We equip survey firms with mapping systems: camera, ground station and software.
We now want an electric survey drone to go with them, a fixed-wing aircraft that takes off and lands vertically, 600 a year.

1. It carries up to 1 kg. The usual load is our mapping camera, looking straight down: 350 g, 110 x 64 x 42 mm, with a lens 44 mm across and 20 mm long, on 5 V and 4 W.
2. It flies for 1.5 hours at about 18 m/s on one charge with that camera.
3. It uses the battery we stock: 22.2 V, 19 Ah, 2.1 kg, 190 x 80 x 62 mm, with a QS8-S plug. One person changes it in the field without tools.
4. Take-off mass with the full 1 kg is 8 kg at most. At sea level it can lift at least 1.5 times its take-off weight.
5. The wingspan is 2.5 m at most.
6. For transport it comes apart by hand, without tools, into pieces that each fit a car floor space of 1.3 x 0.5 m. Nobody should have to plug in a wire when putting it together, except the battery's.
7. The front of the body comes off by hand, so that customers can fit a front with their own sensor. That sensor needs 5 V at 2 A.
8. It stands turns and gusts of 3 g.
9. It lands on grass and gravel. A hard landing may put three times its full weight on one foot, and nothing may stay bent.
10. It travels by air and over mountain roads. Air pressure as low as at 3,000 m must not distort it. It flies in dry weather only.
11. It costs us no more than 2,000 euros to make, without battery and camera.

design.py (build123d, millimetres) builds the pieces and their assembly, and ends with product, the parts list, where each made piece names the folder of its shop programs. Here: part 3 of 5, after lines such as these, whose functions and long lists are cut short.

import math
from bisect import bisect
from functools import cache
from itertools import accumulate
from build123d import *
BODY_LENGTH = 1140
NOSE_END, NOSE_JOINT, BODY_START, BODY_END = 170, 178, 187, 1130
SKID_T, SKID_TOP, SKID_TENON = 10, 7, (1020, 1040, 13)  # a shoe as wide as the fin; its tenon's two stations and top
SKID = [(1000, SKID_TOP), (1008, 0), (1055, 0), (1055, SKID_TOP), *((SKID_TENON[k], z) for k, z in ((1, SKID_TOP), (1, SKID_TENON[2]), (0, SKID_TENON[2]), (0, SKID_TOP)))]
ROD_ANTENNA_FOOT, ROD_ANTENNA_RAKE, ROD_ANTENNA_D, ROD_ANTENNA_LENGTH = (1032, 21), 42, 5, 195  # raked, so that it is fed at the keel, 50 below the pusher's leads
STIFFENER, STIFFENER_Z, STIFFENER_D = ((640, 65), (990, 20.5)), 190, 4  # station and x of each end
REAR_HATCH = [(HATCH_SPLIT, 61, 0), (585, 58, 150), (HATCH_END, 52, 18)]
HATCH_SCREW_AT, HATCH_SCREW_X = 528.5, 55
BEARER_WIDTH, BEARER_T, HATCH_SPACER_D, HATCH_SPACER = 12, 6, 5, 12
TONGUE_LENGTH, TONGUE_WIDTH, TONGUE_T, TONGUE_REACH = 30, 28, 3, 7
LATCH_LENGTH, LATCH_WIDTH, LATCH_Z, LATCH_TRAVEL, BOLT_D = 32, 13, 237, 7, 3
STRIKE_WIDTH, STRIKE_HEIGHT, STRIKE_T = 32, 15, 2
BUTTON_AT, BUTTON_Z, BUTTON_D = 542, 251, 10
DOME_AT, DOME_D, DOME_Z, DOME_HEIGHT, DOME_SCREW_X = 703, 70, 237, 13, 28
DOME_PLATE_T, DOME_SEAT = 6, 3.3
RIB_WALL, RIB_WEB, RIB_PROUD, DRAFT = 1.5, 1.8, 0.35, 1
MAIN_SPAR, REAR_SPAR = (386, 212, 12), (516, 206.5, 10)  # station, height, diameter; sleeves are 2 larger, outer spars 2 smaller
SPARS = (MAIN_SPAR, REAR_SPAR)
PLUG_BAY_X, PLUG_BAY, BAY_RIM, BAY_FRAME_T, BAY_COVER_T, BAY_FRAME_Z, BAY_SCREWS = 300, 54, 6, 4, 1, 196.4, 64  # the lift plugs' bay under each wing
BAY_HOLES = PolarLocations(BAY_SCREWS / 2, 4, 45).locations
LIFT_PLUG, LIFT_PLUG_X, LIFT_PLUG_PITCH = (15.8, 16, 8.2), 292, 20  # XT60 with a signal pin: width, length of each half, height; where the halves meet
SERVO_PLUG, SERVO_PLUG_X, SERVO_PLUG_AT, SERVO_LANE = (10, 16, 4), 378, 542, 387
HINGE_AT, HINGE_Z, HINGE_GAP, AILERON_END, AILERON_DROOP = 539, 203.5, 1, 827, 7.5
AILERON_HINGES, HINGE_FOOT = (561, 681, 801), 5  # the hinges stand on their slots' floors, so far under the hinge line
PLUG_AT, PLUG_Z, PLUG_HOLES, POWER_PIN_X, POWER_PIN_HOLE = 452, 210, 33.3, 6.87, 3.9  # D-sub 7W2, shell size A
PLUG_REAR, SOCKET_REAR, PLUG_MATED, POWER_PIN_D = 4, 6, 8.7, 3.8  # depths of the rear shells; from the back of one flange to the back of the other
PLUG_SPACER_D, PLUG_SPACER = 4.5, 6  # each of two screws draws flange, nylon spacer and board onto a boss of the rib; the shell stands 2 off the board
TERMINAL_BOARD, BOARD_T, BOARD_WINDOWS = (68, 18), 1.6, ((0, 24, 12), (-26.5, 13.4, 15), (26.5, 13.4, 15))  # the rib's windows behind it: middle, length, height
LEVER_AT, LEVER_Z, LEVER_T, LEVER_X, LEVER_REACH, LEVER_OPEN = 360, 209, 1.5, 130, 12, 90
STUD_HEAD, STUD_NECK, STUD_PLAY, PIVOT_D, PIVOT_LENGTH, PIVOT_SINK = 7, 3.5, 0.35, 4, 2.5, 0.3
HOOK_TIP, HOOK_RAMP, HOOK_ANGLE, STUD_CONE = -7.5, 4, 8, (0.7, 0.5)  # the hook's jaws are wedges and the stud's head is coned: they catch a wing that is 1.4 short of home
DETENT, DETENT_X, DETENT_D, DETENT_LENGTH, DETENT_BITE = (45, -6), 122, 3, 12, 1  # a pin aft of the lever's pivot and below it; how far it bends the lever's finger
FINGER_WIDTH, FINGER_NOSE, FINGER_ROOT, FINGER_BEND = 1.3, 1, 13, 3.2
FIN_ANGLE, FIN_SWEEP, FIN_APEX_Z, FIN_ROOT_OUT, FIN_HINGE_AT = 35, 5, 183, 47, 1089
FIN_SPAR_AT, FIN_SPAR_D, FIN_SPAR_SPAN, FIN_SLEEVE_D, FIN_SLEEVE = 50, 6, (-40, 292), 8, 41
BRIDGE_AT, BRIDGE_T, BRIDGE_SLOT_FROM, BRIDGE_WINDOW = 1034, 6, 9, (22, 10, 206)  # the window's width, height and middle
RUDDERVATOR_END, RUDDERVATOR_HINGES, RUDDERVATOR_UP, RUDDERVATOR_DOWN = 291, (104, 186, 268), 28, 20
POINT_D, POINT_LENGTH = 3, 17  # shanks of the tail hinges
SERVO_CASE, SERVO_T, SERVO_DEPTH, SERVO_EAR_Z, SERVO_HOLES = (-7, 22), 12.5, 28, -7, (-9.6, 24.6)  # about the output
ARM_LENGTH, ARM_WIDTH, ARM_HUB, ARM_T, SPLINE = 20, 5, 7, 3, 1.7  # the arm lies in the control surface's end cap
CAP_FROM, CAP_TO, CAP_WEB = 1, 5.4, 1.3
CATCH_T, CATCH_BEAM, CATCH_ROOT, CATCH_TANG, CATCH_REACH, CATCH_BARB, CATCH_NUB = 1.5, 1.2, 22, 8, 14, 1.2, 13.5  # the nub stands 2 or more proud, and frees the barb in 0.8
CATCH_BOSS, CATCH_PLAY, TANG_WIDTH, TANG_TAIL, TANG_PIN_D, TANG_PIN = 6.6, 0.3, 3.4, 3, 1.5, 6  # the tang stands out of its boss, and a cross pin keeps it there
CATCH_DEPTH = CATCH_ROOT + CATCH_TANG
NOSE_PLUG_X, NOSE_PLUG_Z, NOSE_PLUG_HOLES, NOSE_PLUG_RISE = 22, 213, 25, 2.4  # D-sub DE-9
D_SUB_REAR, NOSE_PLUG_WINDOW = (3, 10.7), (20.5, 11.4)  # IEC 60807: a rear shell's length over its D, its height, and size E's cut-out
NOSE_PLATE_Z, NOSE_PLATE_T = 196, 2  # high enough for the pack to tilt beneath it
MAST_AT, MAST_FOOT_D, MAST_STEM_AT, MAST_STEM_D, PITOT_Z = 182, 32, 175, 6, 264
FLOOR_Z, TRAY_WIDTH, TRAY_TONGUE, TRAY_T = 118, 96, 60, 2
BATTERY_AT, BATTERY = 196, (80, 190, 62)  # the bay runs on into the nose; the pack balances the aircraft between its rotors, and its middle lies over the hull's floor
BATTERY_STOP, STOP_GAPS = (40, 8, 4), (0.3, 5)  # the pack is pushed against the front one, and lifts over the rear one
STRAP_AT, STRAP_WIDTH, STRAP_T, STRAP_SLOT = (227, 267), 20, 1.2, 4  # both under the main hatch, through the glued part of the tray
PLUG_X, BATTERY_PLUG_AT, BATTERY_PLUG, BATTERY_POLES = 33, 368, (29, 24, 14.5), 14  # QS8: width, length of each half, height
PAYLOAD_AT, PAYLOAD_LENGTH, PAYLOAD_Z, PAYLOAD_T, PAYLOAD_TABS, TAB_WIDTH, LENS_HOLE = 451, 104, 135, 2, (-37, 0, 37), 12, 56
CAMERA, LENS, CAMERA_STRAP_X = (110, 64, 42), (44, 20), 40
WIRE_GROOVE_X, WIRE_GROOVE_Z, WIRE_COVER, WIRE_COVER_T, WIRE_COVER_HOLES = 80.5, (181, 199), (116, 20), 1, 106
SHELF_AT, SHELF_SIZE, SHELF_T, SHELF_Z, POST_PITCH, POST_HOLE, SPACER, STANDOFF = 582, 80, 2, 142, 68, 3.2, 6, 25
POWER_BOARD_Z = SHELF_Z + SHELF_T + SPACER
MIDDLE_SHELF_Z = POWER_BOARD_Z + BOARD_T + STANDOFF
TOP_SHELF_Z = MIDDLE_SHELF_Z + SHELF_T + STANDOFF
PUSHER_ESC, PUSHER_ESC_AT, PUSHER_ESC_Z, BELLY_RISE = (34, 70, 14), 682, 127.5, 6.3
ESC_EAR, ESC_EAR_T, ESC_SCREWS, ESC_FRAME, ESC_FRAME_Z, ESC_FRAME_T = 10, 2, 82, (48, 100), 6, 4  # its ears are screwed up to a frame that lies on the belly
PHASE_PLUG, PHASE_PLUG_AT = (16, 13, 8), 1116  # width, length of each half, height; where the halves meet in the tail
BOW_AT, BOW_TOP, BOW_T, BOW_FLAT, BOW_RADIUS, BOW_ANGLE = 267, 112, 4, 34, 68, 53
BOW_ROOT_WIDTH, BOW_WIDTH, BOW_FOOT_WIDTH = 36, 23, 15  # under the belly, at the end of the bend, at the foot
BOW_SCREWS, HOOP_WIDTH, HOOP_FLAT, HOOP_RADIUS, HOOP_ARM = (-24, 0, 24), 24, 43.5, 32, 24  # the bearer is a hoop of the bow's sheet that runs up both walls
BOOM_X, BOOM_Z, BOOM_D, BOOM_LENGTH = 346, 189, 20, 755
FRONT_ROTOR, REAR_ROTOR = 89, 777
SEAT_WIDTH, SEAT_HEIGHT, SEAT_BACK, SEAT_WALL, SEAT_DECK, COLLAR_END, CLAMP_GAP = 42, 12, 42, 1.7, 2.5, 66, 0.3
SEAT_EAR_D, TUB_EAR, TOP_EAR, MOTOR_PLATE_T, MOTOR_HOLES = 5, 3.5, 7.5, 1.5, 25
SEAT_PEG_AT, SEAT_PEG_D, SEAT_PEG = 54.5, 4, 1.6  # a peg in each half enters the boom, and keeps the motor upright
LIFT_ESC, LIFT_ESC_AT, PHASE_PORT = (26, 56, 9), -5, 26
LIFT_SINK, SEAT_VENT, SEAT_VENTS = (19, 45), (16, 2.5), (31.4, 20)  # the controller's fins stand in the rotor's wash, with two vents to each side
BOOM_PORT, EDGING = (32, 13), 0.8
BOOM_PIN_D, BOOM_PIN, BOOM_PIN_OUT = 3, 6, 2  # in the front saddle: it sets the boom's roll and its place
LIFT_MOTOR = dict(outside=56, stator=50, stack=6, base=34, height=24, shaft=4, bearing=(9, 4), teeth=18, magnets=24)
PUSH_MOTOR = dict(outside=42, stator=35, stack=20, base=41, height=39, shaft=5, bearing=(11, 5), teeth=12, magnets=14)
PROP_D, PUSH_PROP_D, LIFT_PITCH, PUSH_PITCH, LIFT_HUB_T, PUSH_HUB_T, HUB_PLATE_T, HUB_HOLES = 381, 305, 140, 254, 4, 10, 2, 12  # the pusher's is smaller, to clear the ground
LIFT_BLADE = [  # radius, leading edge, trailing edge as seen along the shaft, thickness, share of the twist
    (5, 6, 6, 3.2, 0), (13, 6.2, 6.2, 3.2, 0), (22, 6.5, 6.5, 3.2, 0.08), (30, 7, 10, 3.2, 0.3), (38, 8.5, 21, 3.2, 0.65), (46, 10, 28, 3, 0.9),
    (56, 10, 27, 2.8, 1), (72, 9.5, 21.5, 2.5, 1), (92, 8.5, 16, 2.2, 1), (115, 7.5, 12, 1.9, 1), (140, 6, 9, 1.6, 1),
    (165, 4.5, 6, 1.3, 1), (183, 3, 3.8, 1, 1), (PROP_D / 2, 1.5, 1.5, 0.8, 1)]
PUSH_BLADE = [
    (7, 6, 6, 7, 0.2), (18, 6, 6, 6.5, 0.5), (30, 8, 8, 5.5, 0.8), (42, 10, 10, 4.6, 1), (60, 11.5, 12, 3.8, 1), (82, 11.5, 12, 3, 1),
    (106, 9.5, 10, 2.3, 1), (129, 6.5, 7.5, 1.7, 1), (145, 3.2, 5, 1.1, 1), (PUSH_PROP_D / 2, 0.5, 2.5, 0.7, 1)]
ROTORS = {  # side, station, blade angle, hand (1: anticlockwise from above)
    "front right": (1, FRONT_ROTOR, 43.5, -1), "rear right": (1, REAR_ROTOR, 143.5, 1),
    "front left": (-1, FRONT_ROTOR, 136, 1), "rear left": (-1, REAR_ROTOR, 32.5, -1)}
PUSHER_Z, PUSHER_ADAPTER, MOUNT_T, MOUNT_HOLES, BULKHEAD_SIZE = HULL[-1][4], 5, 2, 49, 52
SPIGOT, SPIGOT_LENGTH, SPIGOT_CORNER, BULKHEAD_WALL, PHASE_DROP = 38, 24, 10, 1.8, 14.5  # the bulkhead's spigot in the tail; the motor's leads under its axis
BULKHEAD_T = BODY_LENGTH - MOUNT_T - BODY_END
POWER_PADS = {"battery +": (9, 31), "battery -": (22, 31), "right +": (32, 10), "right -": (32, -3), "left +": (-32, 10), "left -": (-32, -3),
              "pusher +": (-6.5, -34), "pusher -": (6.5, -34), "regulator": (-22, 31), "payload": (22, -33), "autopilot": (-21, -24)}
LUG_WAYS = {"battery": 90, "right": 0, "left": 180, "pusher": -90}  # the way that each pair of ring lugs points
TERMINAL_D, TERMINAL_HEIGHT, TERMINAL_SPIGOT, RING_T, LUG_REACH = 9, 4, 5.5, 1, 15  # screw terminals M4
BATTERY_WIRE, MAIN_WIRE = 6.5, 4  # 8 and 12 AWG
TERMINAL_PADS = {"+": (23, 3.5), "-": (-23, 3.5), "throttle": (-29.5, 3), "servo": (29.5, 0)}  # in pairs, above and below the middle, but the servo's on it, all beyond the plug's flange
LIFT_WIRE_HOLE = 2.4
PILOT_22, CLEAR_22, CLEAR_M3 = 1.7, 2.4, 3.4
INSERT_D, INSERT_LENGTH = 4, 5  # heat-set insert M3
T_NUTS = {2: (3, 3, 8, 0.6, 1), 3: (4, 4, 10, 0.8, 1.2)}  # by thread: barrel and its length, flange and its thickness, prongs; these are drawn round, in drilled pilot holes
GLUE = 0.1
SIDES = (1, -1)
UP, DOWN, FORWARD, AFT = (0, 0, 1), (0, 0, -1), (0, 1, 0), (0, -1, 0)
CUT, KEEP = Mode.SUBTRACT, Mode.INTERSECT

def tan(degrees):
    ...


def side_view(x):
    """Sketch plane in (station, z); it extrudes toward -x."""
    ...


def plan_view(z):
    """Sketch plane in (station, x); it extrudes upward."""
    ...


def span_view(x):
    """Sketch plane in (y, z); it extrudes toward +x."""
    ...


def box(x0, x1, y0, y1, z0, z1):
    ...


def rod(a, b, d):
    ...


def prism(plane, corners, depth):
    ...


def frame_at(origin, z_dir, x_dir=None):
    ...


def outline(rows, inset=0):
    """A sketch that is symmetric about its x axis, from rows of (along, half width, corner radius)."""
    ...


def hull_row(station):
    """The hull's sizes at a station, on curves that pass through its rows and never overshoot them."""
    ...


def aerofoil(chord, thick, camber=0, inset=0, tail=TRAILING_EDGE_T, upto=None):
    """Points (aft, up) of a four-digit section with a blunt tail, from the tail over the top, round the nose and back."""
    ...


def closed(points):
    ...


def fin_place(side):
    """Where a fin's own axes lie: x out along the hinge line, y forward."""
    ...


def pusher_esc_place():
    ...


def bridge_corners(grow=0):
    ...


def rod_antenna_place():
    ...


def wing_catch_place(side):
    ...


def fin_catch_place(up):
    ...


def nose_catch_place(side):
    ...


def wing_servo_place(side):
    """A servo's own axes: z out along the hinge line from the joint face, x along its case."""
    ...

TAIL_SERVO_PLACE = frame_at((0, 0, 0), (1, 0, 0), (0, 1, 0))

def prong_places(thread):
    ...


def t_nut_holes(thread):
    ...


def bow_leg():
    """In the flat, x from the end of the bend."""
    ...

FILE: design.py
def make_landing_bow():
    centre = Pos(BOW_FLAT, 0, BOW_TOP - BOW_T - BOW_RADIUS)
    with BuildPart() as part:
        add(box(0, BOW_FLAT, -BOW_ROOT_WIDTH / 2, BOW_ROOT_WIDTH / 2, BOW_TOP - BOW_T, BOW_TOP))
        for share in (k / 8 for k in range(9)):
            with BuildSketch(centre * Rot(0, BOW_ANGLE * share, 0) * Pos(0, 0, BOW_RADIUS + BOW_T / 2) * Rot(0, 90, 0)):
                Rectangle(BOW_T, BOW_ROOT_WIDTH + (BOW_WIDTH - BOW_ROOT_WIDTH) * share)
        loft()
        with BuildSketch(centre * Rot(0, BOW_ANGLE, 0) * Pos(0, 0, BOW_RADIUS)):
            add(bow_leg())
        extrude(amount=BOW_T)
        mirror(about=Plane.YZ)
        with Locations(*[(x, 0, BOW_TOP) for x in BOW_SCREWS]):
            Hole(CLEAR_M3 / 2)
    return part.part


def make_tail_bridge():
    """Ties the two fin sleeves together; drawn in (x, z) from where the fins' planes meet."""
    width, height, middle = BRIDGE_WINDOW
    with BuildPart() as part:
        with BuildSketch():
            Polygon(*[(x, z - FIN_APEX_Z) for x, z in bridge_corners()], align=None)
            with PolarLocations(BRIDGE_SLOT_FROM, 2, FIN_ANGLE, 180 - 2 * FIN_ANGLE, endpoint=True):
                Rectangle(40, FIN_SLEEVE_D + GLUE, align=(Align.MIN, Align.CENTER), mode=CUT)
            with Locations((0, middle - FIN_APEX_Z)):
                RectangleRounded(width, height, 3, mode=CUT)
        extrude(amount=BRIDGE_T)
    return part.part


def make_bow_bearer():
    """One hoop from wall to wall, so that it bears the foot's lever itself; its nearer arm passes 380 N to the foam at 0.2 MPa."""
    with BuildPart() as part:
        add(box(0, HOOP_FLAT, -HOOP_WIDTH / 2, HOOP_WIDTH / 2, 0, BOW_T))
        revolve(part.faces().sort_by(Axis.X)[-1], Axis((HOOP_FLAT, 0, BOW_T + HOOP_RADIUS), AFT), 90)
        extrude(part.faces().sort_by(Axis.Z)[-1], HOOP_ARM, UP)
        mirror(about=Plane.YZ)
        with Locations(*[(x, 0, BOW_T) for x in BOW_SCREWS]):
            Hole(1.5)  # M3
    return part.part


def make_battery_stop():
    width, length, height = BATTERY_STOP
    with BuildPart() as part:
        with BuildSketch():
            RectangleRounded(width, length, 2)
        extrude(amount=height)
    return part.part


def make_controller_frame():
    nut_holes = t_nut_holes(3)
    with BuildPart() as part:
        with BuildSketch():
            RectangleRounded(*ESC_FRAME, 4)
            RectangleRounded(PUSHER_ESC[0] + 0.6, PUSHER_ESC[1] + 0.6, 2, mode=CUT)
            with PolarLocations(ESC_SCREWS / 2, 2, 90):
                add(nut_holes, mode=CUT)
        extrude(amount=ESC_FRAME_T)
    return part.part


def bay_plate(thickness, holes, opening=0):
    with BuildPart() as part:
        with BuildSketch():
            RectangleRounded(PLUG_BAY + 2 * BAY_RIM, PLUG_BAY + 2 * BAY_RIM, 2)
            if opening:
                RectangleRounded(opening, opening, 24, mode=CUT)
            with Locations(*BAY_HOLES):
                add(holes, mode=CUT)
        extrude(amount=thickness)
    return part.part


def make_bay_frame():
    return bay_plate(BAY_FRAME_T, t_nut_holes(2), PLUG_BAY - 2)


def make_bay_cover():
    return bay_plate(BAY_COVER_T, Circle(CLEAR_22 / 2))


def make_hatch_bearer():
    with BuildPart() as part:
        with BuildSketch():
            RectangleRounded(2 * REAR_HATCH[0][1] - 1, BEARER_WIDTH, 2)
            with GridLocations(2 * HATCH_SCREW_X, 1, 2, 1):
                Circle(INSERT_D / 2, mode=CUT)
        extrude(amount=BEARER_T)
    return part.part


def make_hatch_tongue():
    with BuildPart() as part:
        with BuildSketch():
            RectangleRounded(TONGUE_WIDTH, TONGUE_LENGTH, 6)
        extrude(amount=TONGUE_T)
    return part.part


def make_strike():
    """Glued in with the hatch shut, so that the slot's upper edge bears on the bolt."""
    with BuildPart() as part:
        with BuildSketch():
            with Locations((0, STRIKE_HEIGHT / 2 - 10)):
                RectangleRounded(STRIKE_WIDTH, STRIKE_HEIGHT, 2)
            with Locations((0, -0.45)):
                SlotOverall(2 * BOLT_D, BOLT_D + 1, mode=CUT)
        extrude(amount=STRIKE_T)
    return part.part


def make_antenna_plate():
    with BuildPart() as part:
        with BuildSketch():
            Circle(DOME_D / 2)
            with GridLocations(1, 40, 1, 2):
                SlotOverall(22, 9, mode=CUT)
            with GridLocations(2 * DOME_SCREW_X, 1, 2, 1):
                Circle(PILOT_22 / 2, mode=CUT)
        extrude(amount=DOME_PLATE_T)
    return part.part


def make_skid():
    with BuildPart() as part:
        with BuildSketch() as sketch:
            Polygon(*[(s - SKID_TENON[0], z) for s, z in SKID], align=None)
            fillet(sketch.vertices().group_by(Axis.Y)[0], 3)
        extrude(amount=SKID_T)
    return part.part


def cross_plate(reach, circles, thickness):
    with BuildPart() as part:
        with BuildSketch():
            Circle(8.5)
            for angle in (45, 135):
                SlotCenterToCenter(reach, 8.6, rotation=angle)
            Circle(5, mode=CUT)
            for d in circles:
                with PolarLocations(d / 2, 4, 45):
                    Circle(1.6, mode=CUT)
        extrude(amount=thickness)
    return part.part


def make_pusher_mount():
    return cross_plate(MOUNT_HOLES, (MOTOR_HOLES, MOUNT_HOLES), MOUNT_T)


def make_motor_plate():
    return cross_plate(MOTOR_HOLES, (MOTOR_HOLES,), MOTOR_PLATE_T)


def finger_nose():
    """The middle of the finger's nose, which lies under the detent pin when the lever is shut."""
    pin, apart = complex(*DETENT), DETENT_D / 2 + FINGER_NOSE
    inward = apart - DETENT_BITE
    nose = pin - complex(inward, math.sqrt(apart ** 2 - inward ** 2)) * pin / abs(pin)
    return nose.real, nose.imag


def lever_blank():
    """From its pivot, x aft and y up: the hook comes down over the wing's stud, a sprung finger clicks under the detent pin, and the tip turns up for a thumb."""
    nose_x, nose_y = finger_nose()
    with BuildPart() as part:
        with BuildSketch() as sketch:
            Polygon((-4, 0), (0, -4.5), (4, HOOK_TIP), (16.8, HOOK_TIP), (17.8, 3), (19.5, 9.5), (nose_x - FINGER_WIDTH, 14.3), (nose_x - FINGER_WIDTH, nose_y - FINGER_NOSE),
                    (nose_x, nose_y - FINGER_NOSE), (nose_x, 14.7), (50, 16.3), (58, 21.5), (56, 24.5), (48, 20.2), (26, 16.8), (12, 13.5), (-3.5, 3.7), align=None)
            fillet(sketch.vertices().filter_by(lambda v: v.X < 20 or v.Y > 0), 1.5)
            Circle(5)
            with Locations((nose_x, nose_y)):
                Circle(FINGER_NOSE)
            SlotArc(Edge.make_circle(LEVER_REACH, start_angle=-60, end_angle=0), STUD_NECK + 2 * STUD_PLAY, mode=CUT)
            Circle(PIVOT_D / 2 + 0.1, mode=CUT)
        extrude(amount=LEVER_T)
    return part.part


def make_root_lever():
    """It takes 5 to 10 N at the tip to lift the finger over its pin."""
    rise = HOOK_RAMP * tan(HOOK_ANGLE)
    with BuildPart() as part:
        add(lever_blank())
        for face, inward in ((0, 1), (LEVER_T, -1)):
            add(prism(span_view(-8), [(HOOK_TIP, face), (HOOK_TIP + HOOK_RAMP, face), (HOOK_TIP, face + inward * rise)], 32), mode=CUT)
    return part.part


def make_catch():
    """A spring hook: tang with its pin's hole, beam, the nub that a finger presses, and a barb with its lead-in."""
    root, half, barb, tang, tail = -CATCH_ROOT, CATCH_BEAM / 2, CATCH_REACH + CATCH_PLAY, TANG_WIDTH / 2, -CATCH_DEPTH - TANG_TAIL
    with BuildPart() as part:
        with BuildSketch() as sketch:
            Polygon((tail, -tang), (root - 1, -tang), (root + 1, -half), (barb + 4, -half), (barb + 4, 0), (barb + 0.5, half + CATCH_BARB),
                    (barb, half + CATCH_BARB), (barb, half), (6, half), (6, CATCH_NUB), (1.5, CATCH_NUB), (1.5, half), (root + 1, half), (root - 1, tang),
                    (tail, tang), align=None)
            fillet(sketch.vertices().group_by(Axis.Y)[-1], 1.5)
            with Locations((-CATCH_DEPTH - TANG_PIN_D / 2, 0)):
                Circle(TANG_PIN_D / 2 + 0.05, mode=CUT)
        extrude(amount=CATCH_T)
    return part.part


# ================================================================ circuit boards
def board(size, holes):
    with BuildPart() as part:
        with BuildSketch():
            RectangleRounded(*size, 2)
            for x, y, d in holes:
                with Locations((x, y)):
                    Circle(d / 2, mode=CUT)
        extrude(amount=BOARD_T)
    return part.part


def posts():
    return [(x * POST_PITCH / 2, y * POST_PITCH / 2) for x in SIDES for y in SIDES]


def make_power_board():
    terminals = [(*POWER_PADS[f"{name} {pole}"], TERMINAL_SPIGOT + 0.1) for name in LUG_WAYS for pole in "+-"]
    return board((SHELF_SIZE, SHELF_SIZE), [(x, y, POST_HOLE) for x, y in posts()] + terminals)


def make_terminal_board():
    wires = [(x, side * y, LIFT_WIRE_HOLE) for x, y in (TERMINAL_PADS["+"], TERMINAL_PADS["-"]) for side in SIDES]
    return board(TERMINAL_BOARD, [(side * x, 0, d) for side in SIDES for x, d in ((PLUG_HOLES / 2, CLEAR_22), (POWER_PIN_X, POWER_PIN_HOLE))] + wires)


# ================================================================ bought: tubes, motors, propellers, servos, hinges
def tube(d, length, wall=0.95):
    with BuildPart() as part:
        with BuildSketch():
            Circle(d / 2)
            if wall:
                Circle(d / 2 - wall, mode=CUT)
        extrude(amount=length)
        chamfer(part.edges().filter_by(GeomType.CIRCLE).group_by(SortBy.RADIUS)[-1], 0.3)
    return part.part


BOOM_START = FRONT_ROTOR + SEAT_BACK - 1
BOOM_TUBE = REAR_ROTOR - SEAT_BACK + 1 - BOOM_START


BOOM_PORT_PLANE = Plane((0, 0, PLUG_AT - BOOM_START), (0, 0, 1), (0, 1, 0))


def make_boom():
    """z runs aft, y up to the cable port; the holes for the seats' pegs and the saddle's pin lie in the port's plane."""
    with BuildPart() as part:
        add(tube(BOOM_D, BOOM_TUBE, 1))
        with BuildSketch(BOOM_PORT_PLANE):
            SlotOverall(*BOOM_PORT)
        extrude(amount=BOOM_D, mode=CUT)
        for station, d, start in ((FRONT_ROTOR + SEAT_PEG_AT, SEAT_PEG_D, -BOOM_D), (REAR_ROTOR - SEAT_PEG_AT, SEAT_PEG_D, -BOOM_D), (MAIN_SPAR[0], BOOM_PIN_D, 0)):
            add(rod((0, start, station - BOOM_START), (0, BOOM_D, station - BOOM_START), d + 0.05), mode=CUT)
    return part.part


def make_port_edging():
    """Keeps the cables off the cut edge of the boom's port."""
    with BuildPart() as part:
        with BuildSketch(BOOM_PORT_PLANE):
            SlotOverall(*BOOM_PORT)
            offset(amount=-EDGING, mode=CUT)
        extrude(amount=BOOM_D)
        add(tube(BOOM_D + 0.3, BOOM_TUBE, 1.7), mode=KEEP)
    return part.part


FIN_SPAR_PLACE = frame_at((FIN_SPAR_SPAN[0], FIN_SPAR_AT, 0), (1, 0, 0))


MOTOR_BASE, STACK_Z = 5, 10


def stator(outside, stator, stack, base, height, shaft, bearing, teeth, magnets):
    """Base, bearing tube and laminations."""
    with BuildPart() as part:
        with BuildSketch():
            Circle(base / 2)
            with PolarLocations(MOTOR_HOLES / 2, 4, 45):
                Circle(1.5, mode=CUT)
        extrude(amount=MOTOR_BASE)
        add(rod((0, 0, 0), (0, 0, STACK_Z + stack + 1), bearing[0] + 3))
        with BuildSketch(Plane.XY.offset(STACK_Z)):
            Circle(stator * 0.27)
            with PolarLocations(stator * 0.37, teeth):
                Rectangle(stator * 0.24, 2.2)
            with PolarLocations(stator / 2 - 0.7, teeth):
                Rectangle(1.1, stator * 2.4 / teeth)
        extrude(amount=stack)
        add(rod((0, 0, 0), (0, 0, height), bearing[0] - 2), mode=CUT)
        add([rod((0, 0, z), (0, 0, z + bearing[1] + 1), bearing[0]) for z in (0, STACK_Z + stack + 1 - bearing[1])], mode=CUT)
    return part.part


def winding(stator, stack, teeth, **_):
    with BuildPart() as part:
        with BuildSketch(Plane.XY.offset(STACK_Z - 2)):
            Circle(stator * 0.33)
            Circle(stator * 0.29, mode=CUT)
            with PolarLocations(stator * 0.375, teeth):
                RectangleRounded(stator * 0.15, stator * 1.75 / teeth, 1)
        extrude(amount=stack + 4)
        with BuildSketch(Plane.XY.offset(STACK_Z)):
            with PolarLocations(stator * 0.37, teeth):
                Rectangle(stator * 0.24, 2.2)
        extrude(amount=stack, mode=CUT)
    return part.part


def bell(outside, stator, stack, base, height, shaft, bearing, teeth, magnets):
    """Bell with its magnets, cooling holes, shaft and retainer."""
    r, iron, top, roof = outside / 2, stator / 2 + 1.8, STACK_Z + stack + 1, STACK_Z + stack + 3
    with BuildPart() as part:
        with BuildSketch(Plane.XZ):
            Polygon((0, 0.1), (shaft / 2 + 0.9, 0.1), (shaft / 2 + 0.9, 0.95), (shaft / 2 - 0.01, 0.95), (shaft / 2 - 0.01, top + 0.05), (shaft / 2 + 0.9, top + 0.05),
                    (shaft / 2 + 0.9, top + 0.6), (9, top + 0.6), (9, height - 3), (iron - 3, roof + 0.5), (iron, roof - 1), (iron, MOTOR_BASE + 1), (r, MOTOR_BASE + 1),
                    (r, roof + 0.5), (r - 3, roof + 2.5), (10, height - 1), (9, height), (0, height), align=None)
        revolve(axis=Axis.Z)
        with BuildSketch(Plane.XY.offset(STACK_Z - 0.5)):
            with PolarLocations(iron - 0.6, magnets):
                Rectangle(1.7, stator * 2.6 / magnets)
        extrude(amount=stack + 1)
        with BuildSketch(Plane.XY.offset(roof - 0.5)):
            with PolarLocations((iron + 8) / 2, 6, 30):
                Circle((iron - 14) / 2 + 0.5)
        extrude(amount=10, mode=CUT)
    return part.part


def motor_bearing(shaft, bearing, **_):
    return washer(shaft, *bearing)


def bearing_places(stack, bearing, **_):
    return [Pos(0, 0, 1), Pos(0, 0, STACK_Z + stack + 1 - bearing[1])]


def make_lift_bell():
    top = LIFT_MOTOR["height"]
    with BuildPart() as part:
        add(bell(**LIFT_MOTOR))
        add(rod((0, 0, top), (0, 0, top + LIFT_HUB_T + HUB_PLATE_T), LIFT_MOTOR["shaft"] - 0.04))
        add([rod((side * HUB_HOLES / 2, 0, top - 5.5), (side * HUB_HOLES / 2, 0, top), 3) for side in SIDES], mode=CUT)
    return part.part


PUSH_HUB_Z = PUSH_MOTOR["height"] + PUSHER_ADAPTER
SPINNER_Z = PUSH_HUB_Z + PUSH_HUB_T + 1.6


def make_pusher_stator():
    """Its leads leave through a notch in the base's rim."""
    with BuildPart() as part:
        add(stator(**PUSH_MOTOR))
        add(box(-5.5, 5.5, -PUSH_MOTOR["base"], 2.5 - PHASE_DROP, -1, MOTOR_BASE - 1), mode=CUT)
    return part.part


def make_pusher_bell():
    with BuildPart() as part:
        add(bell(**PUSH_MOTOR))
        add(rod((0, 0, PUSH_MOTOR["height"]), (0, 0, PUSH_HUB_Z), 17))
        add(rod((0, 0, PUSH_HUB_Z), (0, 0, SPINNER_Z + 8), 6))  # M6
    return part.part


def make_spinner_nut():
    with BuildPart() as part:
        with BuildSketch(Plane.XZ):
            with BuildLine():
                Polyline((6, 4), (6, 0), (3, 0), (3, 10), (0, 10), (0, 19), (1.8, 19))
                ThreePointArc((1.8, 19), (4.4, 11.5), (6, 4))
            make_face()
        revolve(axis=Axis.Z)
        add(rod((0, -8, 13.5), (0, 8, 13.5), 2.5), mode=CUT)
    return part.part


def propeller(rows, pitch, hand, hub_d, hub_t, holes):
    """Two twisted blades along x; it pulls toward +z when it turns with its hand."""
    sections = []
    for radius, ahead, behind, thick, share in rows:
        twist = math.atan(pitch / (2 * math.pi * radius)) * share
        chord, nose = (ahead + behind) / math.cos(twist), ahead / math.cos(twist)
        turned = [complex(nose - aft, up) * complex(math.cos(twist), math.sin(twist))
                  for aft, up in aerofoil(chord, thick, chord * 0.03 * share, tail=0.4 + thick * 0.6 * (1 - share))[::2]]
        sections.append(closed([(radius, hand * p.real, hub_t / 2 + p.imag) for p in turned]))
    with BuildPart() as part:
        Cylinder(hub_d / 2, hub_t, rotation=(0, 0, 90), align=(Align.CENTER, Align.CENTER, Align.MIN))
        with PolarLocations(0, 2):
            add(Solid.make_loft(sections))
        add([rod((x, 0, -1), (x, 0, hub_t + 1), d) for x, d in holes], mode=CUT)
    return part.part


HUB_BORES = [(0, LIFT_MOTOR["shaft"]), (HUB_HOLES / 2, 3.2), (-HUB_HOLES / 2, 3.2)]


def make_lift_propeller(hand):
    return propeller(LIFT_BLADE, LIFT_PITCH, hand, 20, LIFT_HUB_T, HUB_BORES)


def make_pusher_propeller():
    return propeller(PUSH_BLADE, PUSH_PITCH, -1, 21, PUSH_HUB_T, [(0, 6.1)])


def make_hub_plate():
    with BuildPart() as part:
        with BuildSketch():
            SlotOverall(20, 11)
            for x, d in HUB_BORES:
                with Locations((x, 0)):
                    Circle(d / 2, mode=CUT)
        extrude(amount=HUB_PLATE_T)
    return part.part


def make_servo_case():
    start, end = SERVO_CASE
    with BuildPart() as part:
        with BuildSketch(Plane.XY.offset(-SERVO_DEPTH)):
            with Locations(((start + end) / 2, 0)):
                RectangleRounded(end - start, SERVO_T, 1)
        extrude(amount=SERVO_DEPTH - 3)
        with BuildSketch(Plane.XY.offset(SERVO_EAR_Z)):
            with Locations(((start + end) / 2, 0)):
                RectangleRounded(39.4, SERVO_T - 2, 1)
            with Locations(*[(x, 0) for x in SERVO_HOLES]):
                Circle(CLEAR_22 / 2, mode=CUT)
        extrude(amount=1.5)
        add([rod((0, 0, -3), (0, 0, -0.5), 11), rod((7, 0, -3), (7, 0, -1), 7)])
        add(rod((0, 0, -8), (0, 0, 0), 5.05), mode=CUT)
    return part.part


def spline_teeth():
    with BuildSketch() as sketch:
        for turn in (0, 30, 60):
            RegularPolygon(2.45, 4, rotation=turn)
    return sketch.sketch


def make_servo_output():
    with BuildPart() as part:
        add(rod((0, 0, -7.95), (0, 0, CAP_FROM), 5))
        with BuildSketch(Plane.XY.offset(CAP_FROM)):
            add(spline_teeth())
        extrude(amount=SPLINE)
        add(rod((0, 0, -2.5), (0, 0, CAP_FROM + SPLINE), 2), mode=CUT)  # M2
    return part.part


def make_servo_arm():
    with BuildPart() as part:
        with BuildSketch(Plane.XY.offset(CAP_FROM)):
            Circle(ARM_HUB / 2)
            with Locations((ARM_LENGTH / 2, 0)):
                SlotCenterToCenter(ARM_LENGTH, ARM_WIDTH)
        extrude(amount=ARM_T)
        with Locations((0, 0, CAP_FROM + ARM_T)):
            CounterSinkHole(1.1, 2.25, counter_sink_angle=90)
        with BuildSketch(Plane.XY.offset(CAP_FROM)):
            add(spline_teeth())
        extrude(amount=SPLINE, mode=CUT)
    return part.part


def hinge_fork(d, width):
    """x along the pin; the fixed leaf lies toward +y."""
    with BuildPart() as part:
        add(rod((-width / 2, 0, 0), (width / 2, 0, 0), d))
        add(box(-width / 2, width / 2, 0, d / 2 + 1.8, -d / 3, d / 3))
        add(box(-1.05, 1.05, -d, d / 2 + 0.3, -d, d), mode=CUT)
        add(rod((-width / 2, 0, 0), (width / 2, 0, 0), 1.5))
    return part.part


def hinge_eye(d):
    with BuildPart() as part:
        add(rod((-1, 0, 0), (1, 0, 0), d))
        add(box(-1, 1, -d / 2 - 2, 0, -d / 4, d / 4))
        add(rod((-2, 0, 0), (2, 0, 0), 1.56), mode=CUT)
    return part.part


def make_aileron_hinge_fork():
    with BuildPart() as part:
        add(hinge_fork(7, 6.4))
        add([box(-1, 1, 4.5, 12, -HINGE_FOOT, 8), box(-4, 4, 10.5, 12.5, -HINGE_FOOT, 8)])
    return part.part


def make_aileron_hinge_eye():
    with BuildPart() as part:
        add(hinge_eye(7))
        add([box(-1, 1, -12, -5, -HINGE_FOOT, 5), box(-4, 4, -12.5, -10.5, -HINGE_FOOT, 4.5)])
    return part.part


def make_tail_hinge_fork():
    with BuildPart() as part:
        add(hinge_fork(5.5, 5.6))
        add(rod((0, 4, 0), (0, POINT_LENGTH, 0), POINT_D))
    return part.part


def make_tail_hinge_eye():
    with BuildPart() as part:
        add(hinge_eye(5.5))
        add(box(-3, 3, -10, -3.4, -3, 3), mode=CUT)
        add([box(-1, 1, -3.5, -3, -1, 1), rod((0, -3.3, 0), (0, -POINT_LENGTH, 0), POINT_D)])
    return part.part


# ================================================================ bought: electrics and fittings
def case(width, length, height, radius=2, fins=0):
    """A boxed unit standing on z = 0; fins: grooves along its underside."""
    with BuildPart() as part:
        with BuildSketch():
            RectangleRounded(width, length, radius)
        extrude(amount=height)
        chamfer(part.faces().sort_by(Axis.Z)[-1].edges(), min(radius / 2, 1.5))
        if fins:
            with GridLocations((width - 4) / fins, 1, fins, 1):
                Box(2, length - 6, 5, mode=CUT)
    return part.part


def d_sub(flange, holes, hole_d, shell, rear, front, male):
    """A D-sub on its flange (z = 0 to 1), mating toward +z; shell: the length of its D."""
    def dee(grow):
        return outline([(-3.9 - grow, shell / 2 - 1.3 + grow, 2), (3.9 + grow, shell / 2 + grow, 2)])

    with BuildPart() as part:
        with BuildSketch():
            RectangleRounded(flange, 12.5, 1)
            with GridLocations(holes, 1, 2, 1):
                Circle(hole_d / 2, mode=CUT)
        extrude(amount=1)
        with BuildSketch():
            RectangleRounded(shell + D_SUB_REAR[0], D_SUB_REAR[1], 2)
        extrude(amount=-rear)
        with BuildSketch(Plane.XY.offset(1)):
            add(dee(0.6 * male), rotation=90)
            if male:
                add(dee(0.1), rotation=90, mode=CUT)
        extrude(amount=front)
    return part.part


def make_wing_plug():
    # of its seven board pins only the two for power are drawn
    with BuildPart() as part:
        add(d_sub(39.2, PLUG_HOLES, 3.1, 24.7, PLUG_REAR, 6, True))
        add([rod((side * POWER_PIN_X, 0, -PLUG_REAR), (side * POWER_PIN_X, 0, -PLUG_SPACER - BOARD_T - 1.2), POWER_PIN_D) for side in SIDES])
    return part.part


def connector(size, male):
    """Half of a keyed connector on z = 0: the halves meet at y = 0, and the plug lies toward +y."""
    width, length, height = size
    with BuildPart() as part:
        for inset, depth, mode in ((0, length * (-1 if male else 1), Mode.ADD), (1 - 0.02 * male, length / 2 + 0.5 * (not male), Mode.ADD if male else CUT)):
            with BuildSketch(Plane.XZ) as sketch:
                with Locations((0, height / 2)):
                    Rectangle(width - 2 * inset, height - 2 * inset)
                chamfer(sketch.vertices().group_by(Axis.X)[-1], height / 4 - inset * 0.58)
            extrude(amount=depth, mode=mode)
    return part.part


def make_lift_controller():
    with BuildPart() as part:
        add(case(*LIFT_ESC))
        with Locations((0, 0, -SEAT_WALL)):
            add(case(*LIFT_SINK, SEAT_WALL + 1, fins=5).intersect(box(-20, 20, -30, 30, 0, SEAT_WALL)))
    return part.part


ESC_SOCKET = Pos(0, -12, PUSHER_ESC[2]) * Rot(0, 0, 180)


def make_pusher_controller():
    """Fins below, an ear at each end, and the motor's socket on top."""
    width, length, _ = PUSHER_ESC
    with BuildPart() as part:
        add(case(*PUSHER_ESC, fins=6))
        with BuildSketch(Plane.XY.offset(ESC_FRAME_Z)):
            RectangleRounded(width - 6, length + 2 * ESC_EAR, 4)
            with GridLocations(1, ESC_SCREWS, 1, 2):
                Circle(CLEAR_M3 / 2, mode=CUT)
        extrude(amount=-ESC_EAR_T)
        add(ESC_SOCKET * connector(PHASE_PLUG, False))
    return part.part


def make_power_terminal():
    with BuildPart() as part:
        add([rod((0, 0, 0), (0, 0, TERMINAL_HEIGHT), TERMINAL_D), rod((0, 0, -1.5), (0, 0, 0), TERMINAL_SPIGOT)])
        Hole(2)  # M4
    return part.part


def ring_lug(wire):
    """Its barrel points along x."""
    with BuildPart() as part:
        with BuildSketch():
            Circle(TERMINAL_D / 2)
            Rectangle(LUG_REACH / 2, wire - 1, align=(Align.MIN, Align.CENTER))
            Circle(2.15, mode=CUT)
        extrude(amount=RING_T)
        add(rod((6, 0, wire / 2), (LUG_REACH, 0, wire / 2), wire + 0.4))
    return part.part


def strap(width, height):
    """A closed hook-and-loop strap round a section that stands on z = 0; its width lies along y."""
    with BuildPart() as part:
        with BuildSketch(Plane.XZ):
            with Locations((0, height / 2)):
                RectangleRounded(width + 2 * STRAP_T, height + 2 * STRAP_T, STRAP_T + 0.3)
                Rectangle(width, height, mode=CUT)
        extrude(amount=STRAP_WIDTH / 2, both=True)
    return part.part


def make_camera():
    with BuildPart() as part:
        add(case(*CAMERA, 6))
        add(rod((0, 0, -LENS[1]), (0, 0, 0), LENS[0]))
        add(rod((0, 0, -LENS[1]), (0, 0, 2 - LENS[1]), LENS[0] - 10), mode=CUT)
    return part.part


def make_satellite_receiver():
    with BuildPart() as part:
        add(case(36, 30, 4, 8))
        add(box(-12.5, 12.5, -12.5, 12.5, 4, 8))
    return part.part


def make_pitot_mast():
    crown = hull_row(BODY_START)[2] + RIB_PROUD
    with BuildPart() as part:
        with BuildSketch(plan_view(crown - 6)):
            with Locations((MAST_AT, 0)):
                RectangleRounded(MAST_FOOT_D + 3, MAST_FOOT_D, 11)
        extrude(amount=9)
        fillet(part.faces().sort_by(Axis.Z)[-1].edges(), 1.5)
        add(prism(side_view(30), [(150, 200), (210, 200), (210, crown + 2), (BODY_START, crown + 0.3), (NOSE_JOINT, crown + 0.12), (NOSE_JOINT - 0.5, crown + 0.02), (150, crown - 4)], 60), mode=CUT)
        rows = ((crown + 2, 174, 24), (crown + 10, 177, 15), (crown + 18, 176, 12), (PITOT_Z + 2, 171, 12))  # height, leading edge, chord
        add(Solid.make_loft([closed([(up, -nose - aft, z) for aft, up in aerofoil(chord, 5.5, tail=1)[::2]]) for z, nose, chord in rows]))
        add(rod((0, -176, PITOT_Z), (0, -160, PITOT_Z), 3))
        add([rod((0, -164, PITOT_Z), (0, -159, PITOT_Z), 1.2), rod((-2, -168, PITOT_Z), (2, -168, PITOT_Z), 0.8)], mode=CUT)  # pitot mouth and static holes
        add(rod((0, -MAST_STEM_AT, crown + 1), (0, -MAST_STEM_AT, crown - 12), MAST_STEM_D))
    return part.part


def make_latch_case():
    """y forward from the hatch's edge, z from the bolt's axis."""
    with BuildPart() as part:
        add(box(-LATCH_WIDTH / 2, LATCH_WIDTH / 2, -LATCH_LENGTH, 0, -4, 5.5))
        add(rod((0, 1, 0), (0, 2 - LATCH_LENGTH, 0), BOLT_D + 0.1), mode=CUT)
        with BuildSketch():
            with Locations((0, -12 - LATCH_TRAVEL / 2)):
                SlotCenterToCenter(LATCH_TRAVEL, BOLT_D + 0.05, rotation=90)
        extrude(amount=6, mode=CUT)
    return part.part


def make_latch_bolt():
    with BuildPart() as part:
        add(rod((0, 6, 0), (0, -20, 0), BOLT_D))
        chamfer(part.faces().sort_by(Axis.Y)[-1].edges(), 0.8)
        add(rod((0, -12, 0), (0, -12, 12), BOLT_D - 0.02))
    return part.part


def make_arming_button():
    with BuildPart() as part:
        add([rod((0, 0, -14), (0, 0, 0), BUTTON_D), rod((0, 0, 0), (0, 0, 2), BUTTON_D + 3)])
        add(rod((0, 0, 1), (0, 0, 2), 8), mode=CUT)
        add(rod((0, 0, 1), (0, 0, 3), 6))
    return part.part


# ================================================================ bought: fasteners
def screw(d, length, head_d, head_h, top_d, tip, socket):
    """Under its head at z = 0; socket: a hexagon across flats, or 0 for a cross recess."""
    with BuildPart() as part:
        with BuildSketch(Plane.XZ):
            Polygon((0, -length), (d * (0.1 if tip > 1 else 0.38), -length), (d / 2, tip - length), (d / 2, 0), (head_d / 2, 0),
                    (head_d / 2, head_h * top_d / head_d * 0.85), (top_d / 2, head_h), (0, head_h), align=None)
        revolve(axis=Axis.Z)
        with BuildSketch(Plane.XY.offset(head_h)):
            if socket:
                RegularPolygon(socket / 2, 6, major_radius=False)
            else:
                Rectangle(d * 0.9, d * 0.22)
                Rectangle(d * 0.22, d * 0.9)
        extrude(amount=-head_h * 0.55, mode=CUT)
    return part.part


def tapping_screw(d, length):
    return screw(d, length, d * 1.9, d * 0.83, d * 1.25, d * 0.8, 0)


def button_screw(length, d=3):
    return screw(d, length, d * 1.9, d * 0.55, d * 0.85, d * 0.12, {3: 2, 4: 2.5}[d])


def cap_screw(length):
    return screw(3, length, 5.5, 3, 5, 0.36, 2.5)


def make_arm_screw():
    """Countersunk M2 x 5, from its top face."""
    with BuildPart() as part:
        with BuildSketch(Plane.XZ):
            Polygon((0, -5), (0.8, -5), (1, -4.8), (1, -1.24), (2.24, 0), (0, 0), align=None)
        revolve(axis=Axis.Z)
        with BuildSketch():
            RegularPolygon(0.65, 6, major_radius=False)
        extrude(amount=-0.9, mode=CUT)
    return part.part


def make_lever_screw():
    """A shoulder screw, from the step between shoulder and thread."""
    with BuildPart() as part:
        add([rod((0, 0, -4), (0, 0, 0), 3), rod((0, 0, 0), (0, 0, PIVOT_LENGTH), PIVOT_D - 0.03), rod((0, 0, PIVOT_LENGTH), (0, 0, PIVOT_LENGTH + 3), 7)])
        with BuildSketch(Plane.XY.offset(PIVOT_LENGTH + 3)):
            RegularPolygon(1, 6, major_radius=False)
        extrude(amount=-2, mode=CUT)
    return part.part


def make_lock_nut():
    with BuildPart() as part:
        add(hexagon(2.4, 2.4))
        add(rod((0, 0, 2.4), (0, 0, 4), 5))
        add(rod((0, 0, 0), (0, 0, 4), 3), mode=CUT)
    return part.part


def t_nut(thread):
    """Its flange stands on z = 0, behind the plywood; barrel and prongs are pressed into the wood."""
    barrel, length, flange, thickness, prong = T_NUTS[thread]
    with BuildPart() as part:
        add([rod((0, 0, 0), (0, 0, thickness), flange), rod((0, 0, 0), (0, 0, 0.2 - length), barrel)])
        add([place * rod((0, 0, 0), (0, 0, 0.5 - length), prong) for place in prong_places(thread)])
        Hole(thread / 2)
    return part.part


def washer(bore, outside, thickness):
    with BuildPart() as part:
        with BuildSketch():
            Circle(outside / 2)
            Circle(bore / 2, mode=CUT)
        extrude(amount=thickness)
    return part.part


def make_insert():
    with BuildPart() as part:
        add(rod((0, 0, 0), (0, 0, -INSERT_LENGTH), INSERT_D))
        Hole(1.5)
    return part.part

def hexagon(length, thread_depth, stud=0, d=3, flats=5.5):
    """A nut, or a male-female standoff with its stud below z = 0."""
    with BuildPart() as part:
        with BuildSketch():
            RegularPolygon(flats / 2, 6, major_radius=False)
        extrude(amount=length)
        add(rod((0, 0, length - thread_depth), (0, 0, length), d), mode=CUT)
        if stud:
            add(rod((0, 0, -stud), (0, 0, 0), d))
    return part.part


# ================================================================ places
FLIP = Rot(180, 0, 0)
HANDS = {1: "right", -1: "left"}
PUSHER = frame_at((0, -BODY_END, PUSHER_Z), AFT, (1, 0, 0))
PUSHER_MOTOR = PUSHER * Pos(0, 0, BULKHEAD_T + MOUNT_T)
SEATS = [Pos(side * BOOM_X, -station, BOOM_Z) * Rot(0, 0, 180 * (station == REAR_ROTOR)) for side, station, _, _ in ROTORS.values()]
BELLS = [Pos(side * BOOM_X, -station, BOOM_Z + SEAT_HEIGHT) * Rot(0, 0, angle) for side, station, angle, _ in ROTORS.values()]
HUBS = [place * Pos(0, 0, LIFT_MOTOR["height"]) for place in BELLS]
CLAMPS = [Pos(side * BOOM_X, -s, BOOM_Z) for side in SIDES for s, _, _ in SPARS]
SERVOS = [*(wing_servo_place(side) for side in SIDES), *(fin_place(side) * TAIL_SERVO_PLACE for side in SIDES)]
ARMS = [place * Rot(0, 0, angle) for place, angle in zip(SERVOS, (AILERON_DROOP, -AILERON_DROOP, 180, 180))]
CATCHES = [place(side) * Pos(0, 0, -CATCH_T / 2) for place in (wing_catch_place, lambda side: fin_place(side) * fin_catch_place(side), nose_catch_place) for side in SIDES]
WING_HINGES = [Pos(side * x, -HINGE_AT, HINGE_Z) for side in SIDES for x in AILERON_HINGES]
TAIL_HINGES = [fin_place(side) * Pos(x, 0, 0) for side in SIDES for x in RUDDERVATOR_HINGES]
NOSE_SOCKETS = [frame_at((side * NOSE_PLUG_X, RIB_WEB + NOSE_PLUG_RISE - BODY_START, NOSE_PLUG_Z), FORWARD, (1, 0, 0)) for side in SIDES]
NOSE_PLUGS = [frame_at((side * NOSE_PLUG_X, -NOSE_END - RIB_WEB - NOSE_PLUG_RISE, NOSE_PLUG_Z), AFT, (-1, 0, 0)) for side in SIDES]
BOOMS = [frame_at((side * BOOM_X, -BOOM_START, BOOM_Z), AFT, (1, 0, 0)) for side in SIDES]
POSTS = [Pos(x, y - SHELF_AT, 0) for x, y in posts()]
MOTOR_SCREWS = list(PolarLocations(MOTOR_HOLES / 2, 4, 45))
MOUNT_SCREWS = list(PolarLocations(MOUNT_HOLES / 2, 4, 45))
GROOVE_Z, AUTOPILOT, PAD_T, DECK_Z = sum(WIRE_GROOVE_Z) / 2, (44, 62, 16), 2, TOP_SHELF_Z + SHELF_T
AUTOPILOT_Z = MIDDLE_SHELF_Z + SHELF_T + PAD_T
REGULATOR_AT, RADIO_AT, RECEIVER_AT, AIRSPEED_AT = (-19, -576), (13, -574), (0, -611), (0, -146)
PAYLOAD_REGULATOR, PAYLOAD_REGULATOR_AT = (14, 40, 8), (30, -SHELF_AT, MIDDLE_SHELF_Z + SHELF_T)
TERMINALS = [Pos(0, -SHELF_AT, POWER_BOARD_Z + BOARD_T) * Pos(POWER_PADS[f"{name} {pole}"]) * Rot(0, 0, angle) for name, angle in LUG_WAYS.items() for pole in "+-"]
BATTERY_PLUGS = Pos(PLUG_X, -BATTERY_PLUG_AT, FLOOR_Z + TRAY_T)
TAIL_PLUGS = Pos(0, -PHASE_PLUG_AT, PUSHER_Z - SPIGOT / 2 + BULKHEAD_WALL + (BODY_END + BULKHEAD_T - PHASE_PLUG_AT) * tan(0.6)) * Rot(0.6, 0, 180)
LIFT_PLUGS = [Pos(side * LIFT_PLUG_X, -PLUG_AT - way * LIFT_PLUG_PITCH / 2, PLUG_Z - LIFT_PLUG[2] / 2) * Rot(0, 0, -90 * side) for side in SIDES for way in (-1, 1)]
SERVO_PLUGS = [Pos(side * SERVO_PLUG_X, -SERVO_PLUG_AT, HINGE_Z - SERVO_PLUG[2] / 2) * Rot(0, 0, -90 * side) for side in SIDES]
PLUG_BAYS = [Pos(side * PLUG_BAY_X, -PLUG_AT, BAY_FRAME_Z) for side in SIDES]
ESC_HOLES = [pusher_esc_place() * hole for hole in PolarLocations(ESC_SCREWS / 2, 2, 90)]


def outward(side, x, station, z):
    """On the right or left at x: z points outboard, x aft."""
    return frame_at((side * x, -station, z), (side, 0, 0), AFT)


def upright(side, x, thickness, station, z):
    """For a flat piece drawn in (station, z) whose inboard face lies at x."""
    return frame_at((side * x + thickness * (side > 0), -station, z), (-1, 0, 0), AFT)


def level(station, z):
    """For a flat piece drawn in (station, x)."""
    return frame_at((0, -station, z), UP, AFT)


def way_of(place, *local):
    return tuple((place * Pos(*local)).position - place.position)


def fin_way(side, *local):
    return way_of(fin_place(side), *local)


def stiffener_ends(side):
    return [Vector(side * x, -station, STIFFENER_Z) for station, x in STIFFENER]


# ================================================================ harness
RED, BLACK, YELLOW, BROWN, GREY = "#c0281e plastic", "black rubber", "#e0b020 plastic", "#8a4a1c plastic", "grey plastic"
SERVO_CORES = (BROWN, RED, YELLOW)


def lead(d, finish, corners, place=Location()):
    """A cable along corners, each rounded to three diameters and a little more."""
    corners = [(place * Pos(c)).position for c in corners]
    ways = [(b - a).normalized() for a, b in zip(corners, corners[1:])]
    through = [(corners[0], ways[0])]
    for corner, before, after in zip(corners[1:], ways, ways[1:]):
        reach = 3.1 * d * tan(before.get_angle(after) / 2)
        through += [(corner - before * reach, before), (corner + after * reach, after)]
    through.append((corners[-1], ways[-1]))
    through = [p for p, last in zip(through, [None, *through]) if not last or (p[0] - last[0]).length > 0.3]
    return {"d": d, "finish": finish, "through": [["frame", [round(v, 2) for v in at], [round(v, 3) for v in way]] for at, way in through]}


def ribbon(d, finishes, corners):
    """Cores that lie side by side as seen from above."""
    corners = [Vector(c) for c in corners]
    across = [Vector(UP).cross(b - a).normalized() for a, b in zip(corners, corners[1:])]
    mitres = [(p + q) / (1 + p.dot(q)) for p, q in zip([across[0], *across], [*across, across[-1]])]
    return [lead(d, finish, [c + m * d * (k - (len(finishes) - 1) / 2) for c, m in zip(corners, mitres)]) for k, finish in enumerate(finishes)]


def pad(name, above=0):
    x, y = POWER_PADS[name]
    return x, y - SHELF_AT, POWER_BOARD_Z + BOARD_T + above


def lug(name, wire, out=0):
    """Where a wire leaves its ring lug, or a point further out."""
    turn = math.radians(LUG_WAYS[name.split()[0]])
    return Vector(pad(name, TERMINAL_HEIGHT + wire / 2)) + Vector(math.cos(turn), math.sin(turn)) * (LUG_REACH + out)


def cup(place, size, across, end, out=0):
    """A solder cup on the back of a connector's plug (1) or socket (-1), or a point further out."""
    return (place * Pos(across, end * (size[1] + out), size[2] / 2)).position


def port(x, end, out=0, z=8):
    """A socket in the autopilot's front (1) or back (-1)."""
    return x, end * (AUTOPILOT[1] / 2 + out) - SHELF_AT, AUTOPILOT_Z + z


def power_leads():
    """Battery to power board, power board to the pusher's controller, and its three phases along the tail's roof to the motor."""
    leads, esc_plug = [], pusher_esc_place() * ESC_SOCKET
    for pole, colour, way in (("+", RED, -1), ("-", BLACK, 1)):
        plug, drop, socket = (cup(BATTERY_PLUGS, BATTERY_PLUG, way * BATTERY_POLES / 2, *at) for at in ((1,), (1, 22), (-1,)))
        pack, esc = Vector(plug.X - 26, -BATTERY_AT - BATTERY[1] / 2, FLOOR_Z + BATTERY[2] - 8), (pusher_esc_place() * Pos(way * 7, 24, PUSHER_ESC[2])).position
        battery_end, pusher_end = lug("battery " + pole, BATTERY_WIRE), lug("pusher " + pole, MAIN_WIRE)
        leads += [lead(BATTERY_WIRE, colour, [pack, (pack.X, drop.Y, pack.Z), drop, plug]),
                  lead(BATTERY_WIRE, colour, [socket, (socket.X, -511, socket.Z), lug("battery " + pole, BATTERY_WIRE, 18), battery_end]),
                  lead(MAIN_WIRE, colour, [pusher_end, (esc.X, esc.Y, pusher_end.Z), esc])]
    for k in (-1, 0, 1):
        x = k * 3.4
        leads += [lead(3.2, BLACK, [cup(esc_plug, PHASE_PLUG, -k * 5, 1), cup(esc_plug, PHASE_PLUG, -k * 5, 1, 10), (x, -790, 215), (x, -930, 217), (x, -1020, 206), (x, -1056, 206),
                                    cup(TAIL_PLUGS, PHASE_PLUG, -k * 5, -1, 10), cup(TAIL_PLUGS, PHASE_PLUG, -k * 5, -1)]),
                  lead(3.2, BLACK, [cup(TAIL_PLUGS, PHASE_PLUG, -x, 1), (x, 1 - MOTOR_BASE - BODY_LENGTH, PUSHER_Z - PHASE_DROP)])]
    return leads


def nose_run(side, drop=0):
    """From the avionics bay along the hull's shoulder to a nose socket, clear of the pack's way out."""
    return [*((side * x, -station, z - drop) for x, station, z in ((69, 498, 198), (69, 380, 198), (61, 310, 198), (58, 250, 198), (50, 201, 207), (NOSE_PLUG_X, 201, NOSE_PLUG_Z))),
            (NOSE_SOCKETS[side < 0] * Pos(0, 0, -7)).position - Vector(0, 0, drop)]


def body_leads():
    leads = []
    for side in SIDES:
        servo = SERVOS[2 + (side < 0)]
        tail = [tuple((servo * Pos(14, 0, -SERVO_DEPTH - out)).position) for out in (7, 0)]
        run = [(side * 8.7, -station, z) for station, z in ((790, 212), (930, 214), (1020, 206), (1046, 206), (1062, 195))]
        leads += [*ribbon(1.2, SERVO_CORES, [port(side * 10, -1), port(side * 10, -1, 60), *run, *tail]),
                  lead(2.5, GREY, [port(-8 + side * 3, 1), port(-8 + side * 3, 1, 50), *nose_run(side)])]
    esc = (pusher_esc_place() * Pos(0, 10, PUSHER_ESC[2])).position
    (_, reg_y), (radio_x, radio_y), (_, rec_y), (air_x, air_y) = REGULATOR_AT, RADIO_AT, RECEIVER_AT, AIRSPEED_AT
    deck, plate = DECK_Z + 5, NOSE_PLATE_Z + NOSE_PLATE_T
    feed, feed_front, feed_back = PAYLOAD_REGULATOR_AT[2] + 3, PAYLOAD_REGULATOR[1] / 2 - SHELF_AT, -PAYLOAD_REGULATOR[1] / 2 - SHELF_AT
    for colour, way in ((RED, -1), (BLACK, 1)):
        (x, y, z), (pay_x, pay_y, _), (plug_x, plug_y, _) = pad("regulator"), pad("payload"), pad("autopilot")
        x, pay_x = x + way * 1.25, pay_x + way * 1.25
        leads += [lead(2.2, colour, [(x, y, z), (x, y, z + 17), (x, -524, z + 17), (x, -524, deck), (x, reg_y + 22, deck)]),
                  lead(1.6, colour, [(way - 13, reg_y + 22, deck), (way - 13, -535, deck), (way - 15, -535, AUTOPILOT_Z + 11), port(way - 15, 1, z=11)]),
                  lead(1.6, colour, [(plug_x + way, plug_y, z), (plug_x + way, plug_y, z + 17), (way - 17, -632, z + 17), (way - 17, -632, AUTOPILOT_Z + 8), port(way - 17, -1)]),
                  lead(1.6, colour, [(pay_x, pay_y, z), (pay_x, pay_y, z + 17), (way + 27, -632, z + 17), (way + 27, -632, feed), (way + 27, feed_back, feed)]),
                  lead(1.2, colour, [(way * 0.6 + 29, feed_front, feed - 1), (way * 0.6 + 29, -515, feed - 1), (way * 0.6 + 29, -497, 170), (way * 0.6 + 29, -PAYLOAD_AT - CAMERA[1] / 2, 170)]),
                  lead(1.2, colour, [(way * 0.6 + 25, feed_front, feed + 3), (way * 0.6 + 25, -532, feed + 3), (way * 0.6 + 25, -532, deck), (way * 0.6 + 25, radio_y + 24, deck)])]
    mast_foot = hull_row(BODY_START)[2] + RIB_PROUD - 12
    return leads + [
        lead(2.2, GREY, [(26, feed_front, feed), (26, -510, feed), (-40, -496, feed + 3), *nose_run(-1, 2.6)]),
        lead(1.5, YELLOW, [port(0, -1, z=4), (0, esc.Y, AUTOPILOT_Z + 4), tuple(esc)]),
        lead(2, GREY, [(radio_x, radio_y + 24, deck), (radio_x, -535, deck), (radio_x, -535, AUTOPILOT_Z + 12), port(radio_x, 1, z=12)]),
        lead(1.5, BROWN, [(6, rec_y - 9, deck - 1), (6, -628, deck - 1), (6, -628, AUTOPILOT_Z + 12), port(6, -1, z=12)]),
        lead(2, BLACK, [(24, radio_y - 24, deck), (24, -640, deck), (38, -700, 170), (20, -800, 160), *((rod_antenna_place() * Pos(0, 0, ROD_ANTENNA_LENGTH + out)).position for out in (8, 0))]),
        lead(2, GREY, [port(-4, -1, z=12), (-4, -675, AUTOPILOT_Z + 12), (0, 21 - DOME_AT, 215), (0, 22 - DOME_AT, DOME_Z + 2), (0, 15 - DOME_AT, DOME_Z + 2)]),
        lead(1.5, YELLOW, [(0, -BUTTON_AT, BUTTON_Z - 14), (0, -BUTTON_AT, 218), (0, -534, 212), (0, -534, AUTOPILOT_Z + 12), port(0, 1, z=12)]),
        lead(2, BLACK, [port(2, 1, z=4), port(2, 1, 15, 4), (2, -505, 170), (2, -PAYLOAD_AT - CAMERA[1] / 2, 170)]),
        lead(1.5, YELLOW, [(NOSE_PLUGS[0] * Pos(0, 0, -7)).position, (NOSE_PLUG_X, air_y, NOSE_PLUG_Z), (NOSE_PLUG_X, air_y, plate + 4), (air_x + 11, air_y, plate + 4)]),
        *(lead(2.4, "clear", [(x, -MAST_STEM_AT, mast_foot), (x, -MAST_STEM_AT, 217), (x, air_y, 217), (x, air_y, plate + 8)]) for x in (-1.4, 1.4))]  # pitot and static hoses
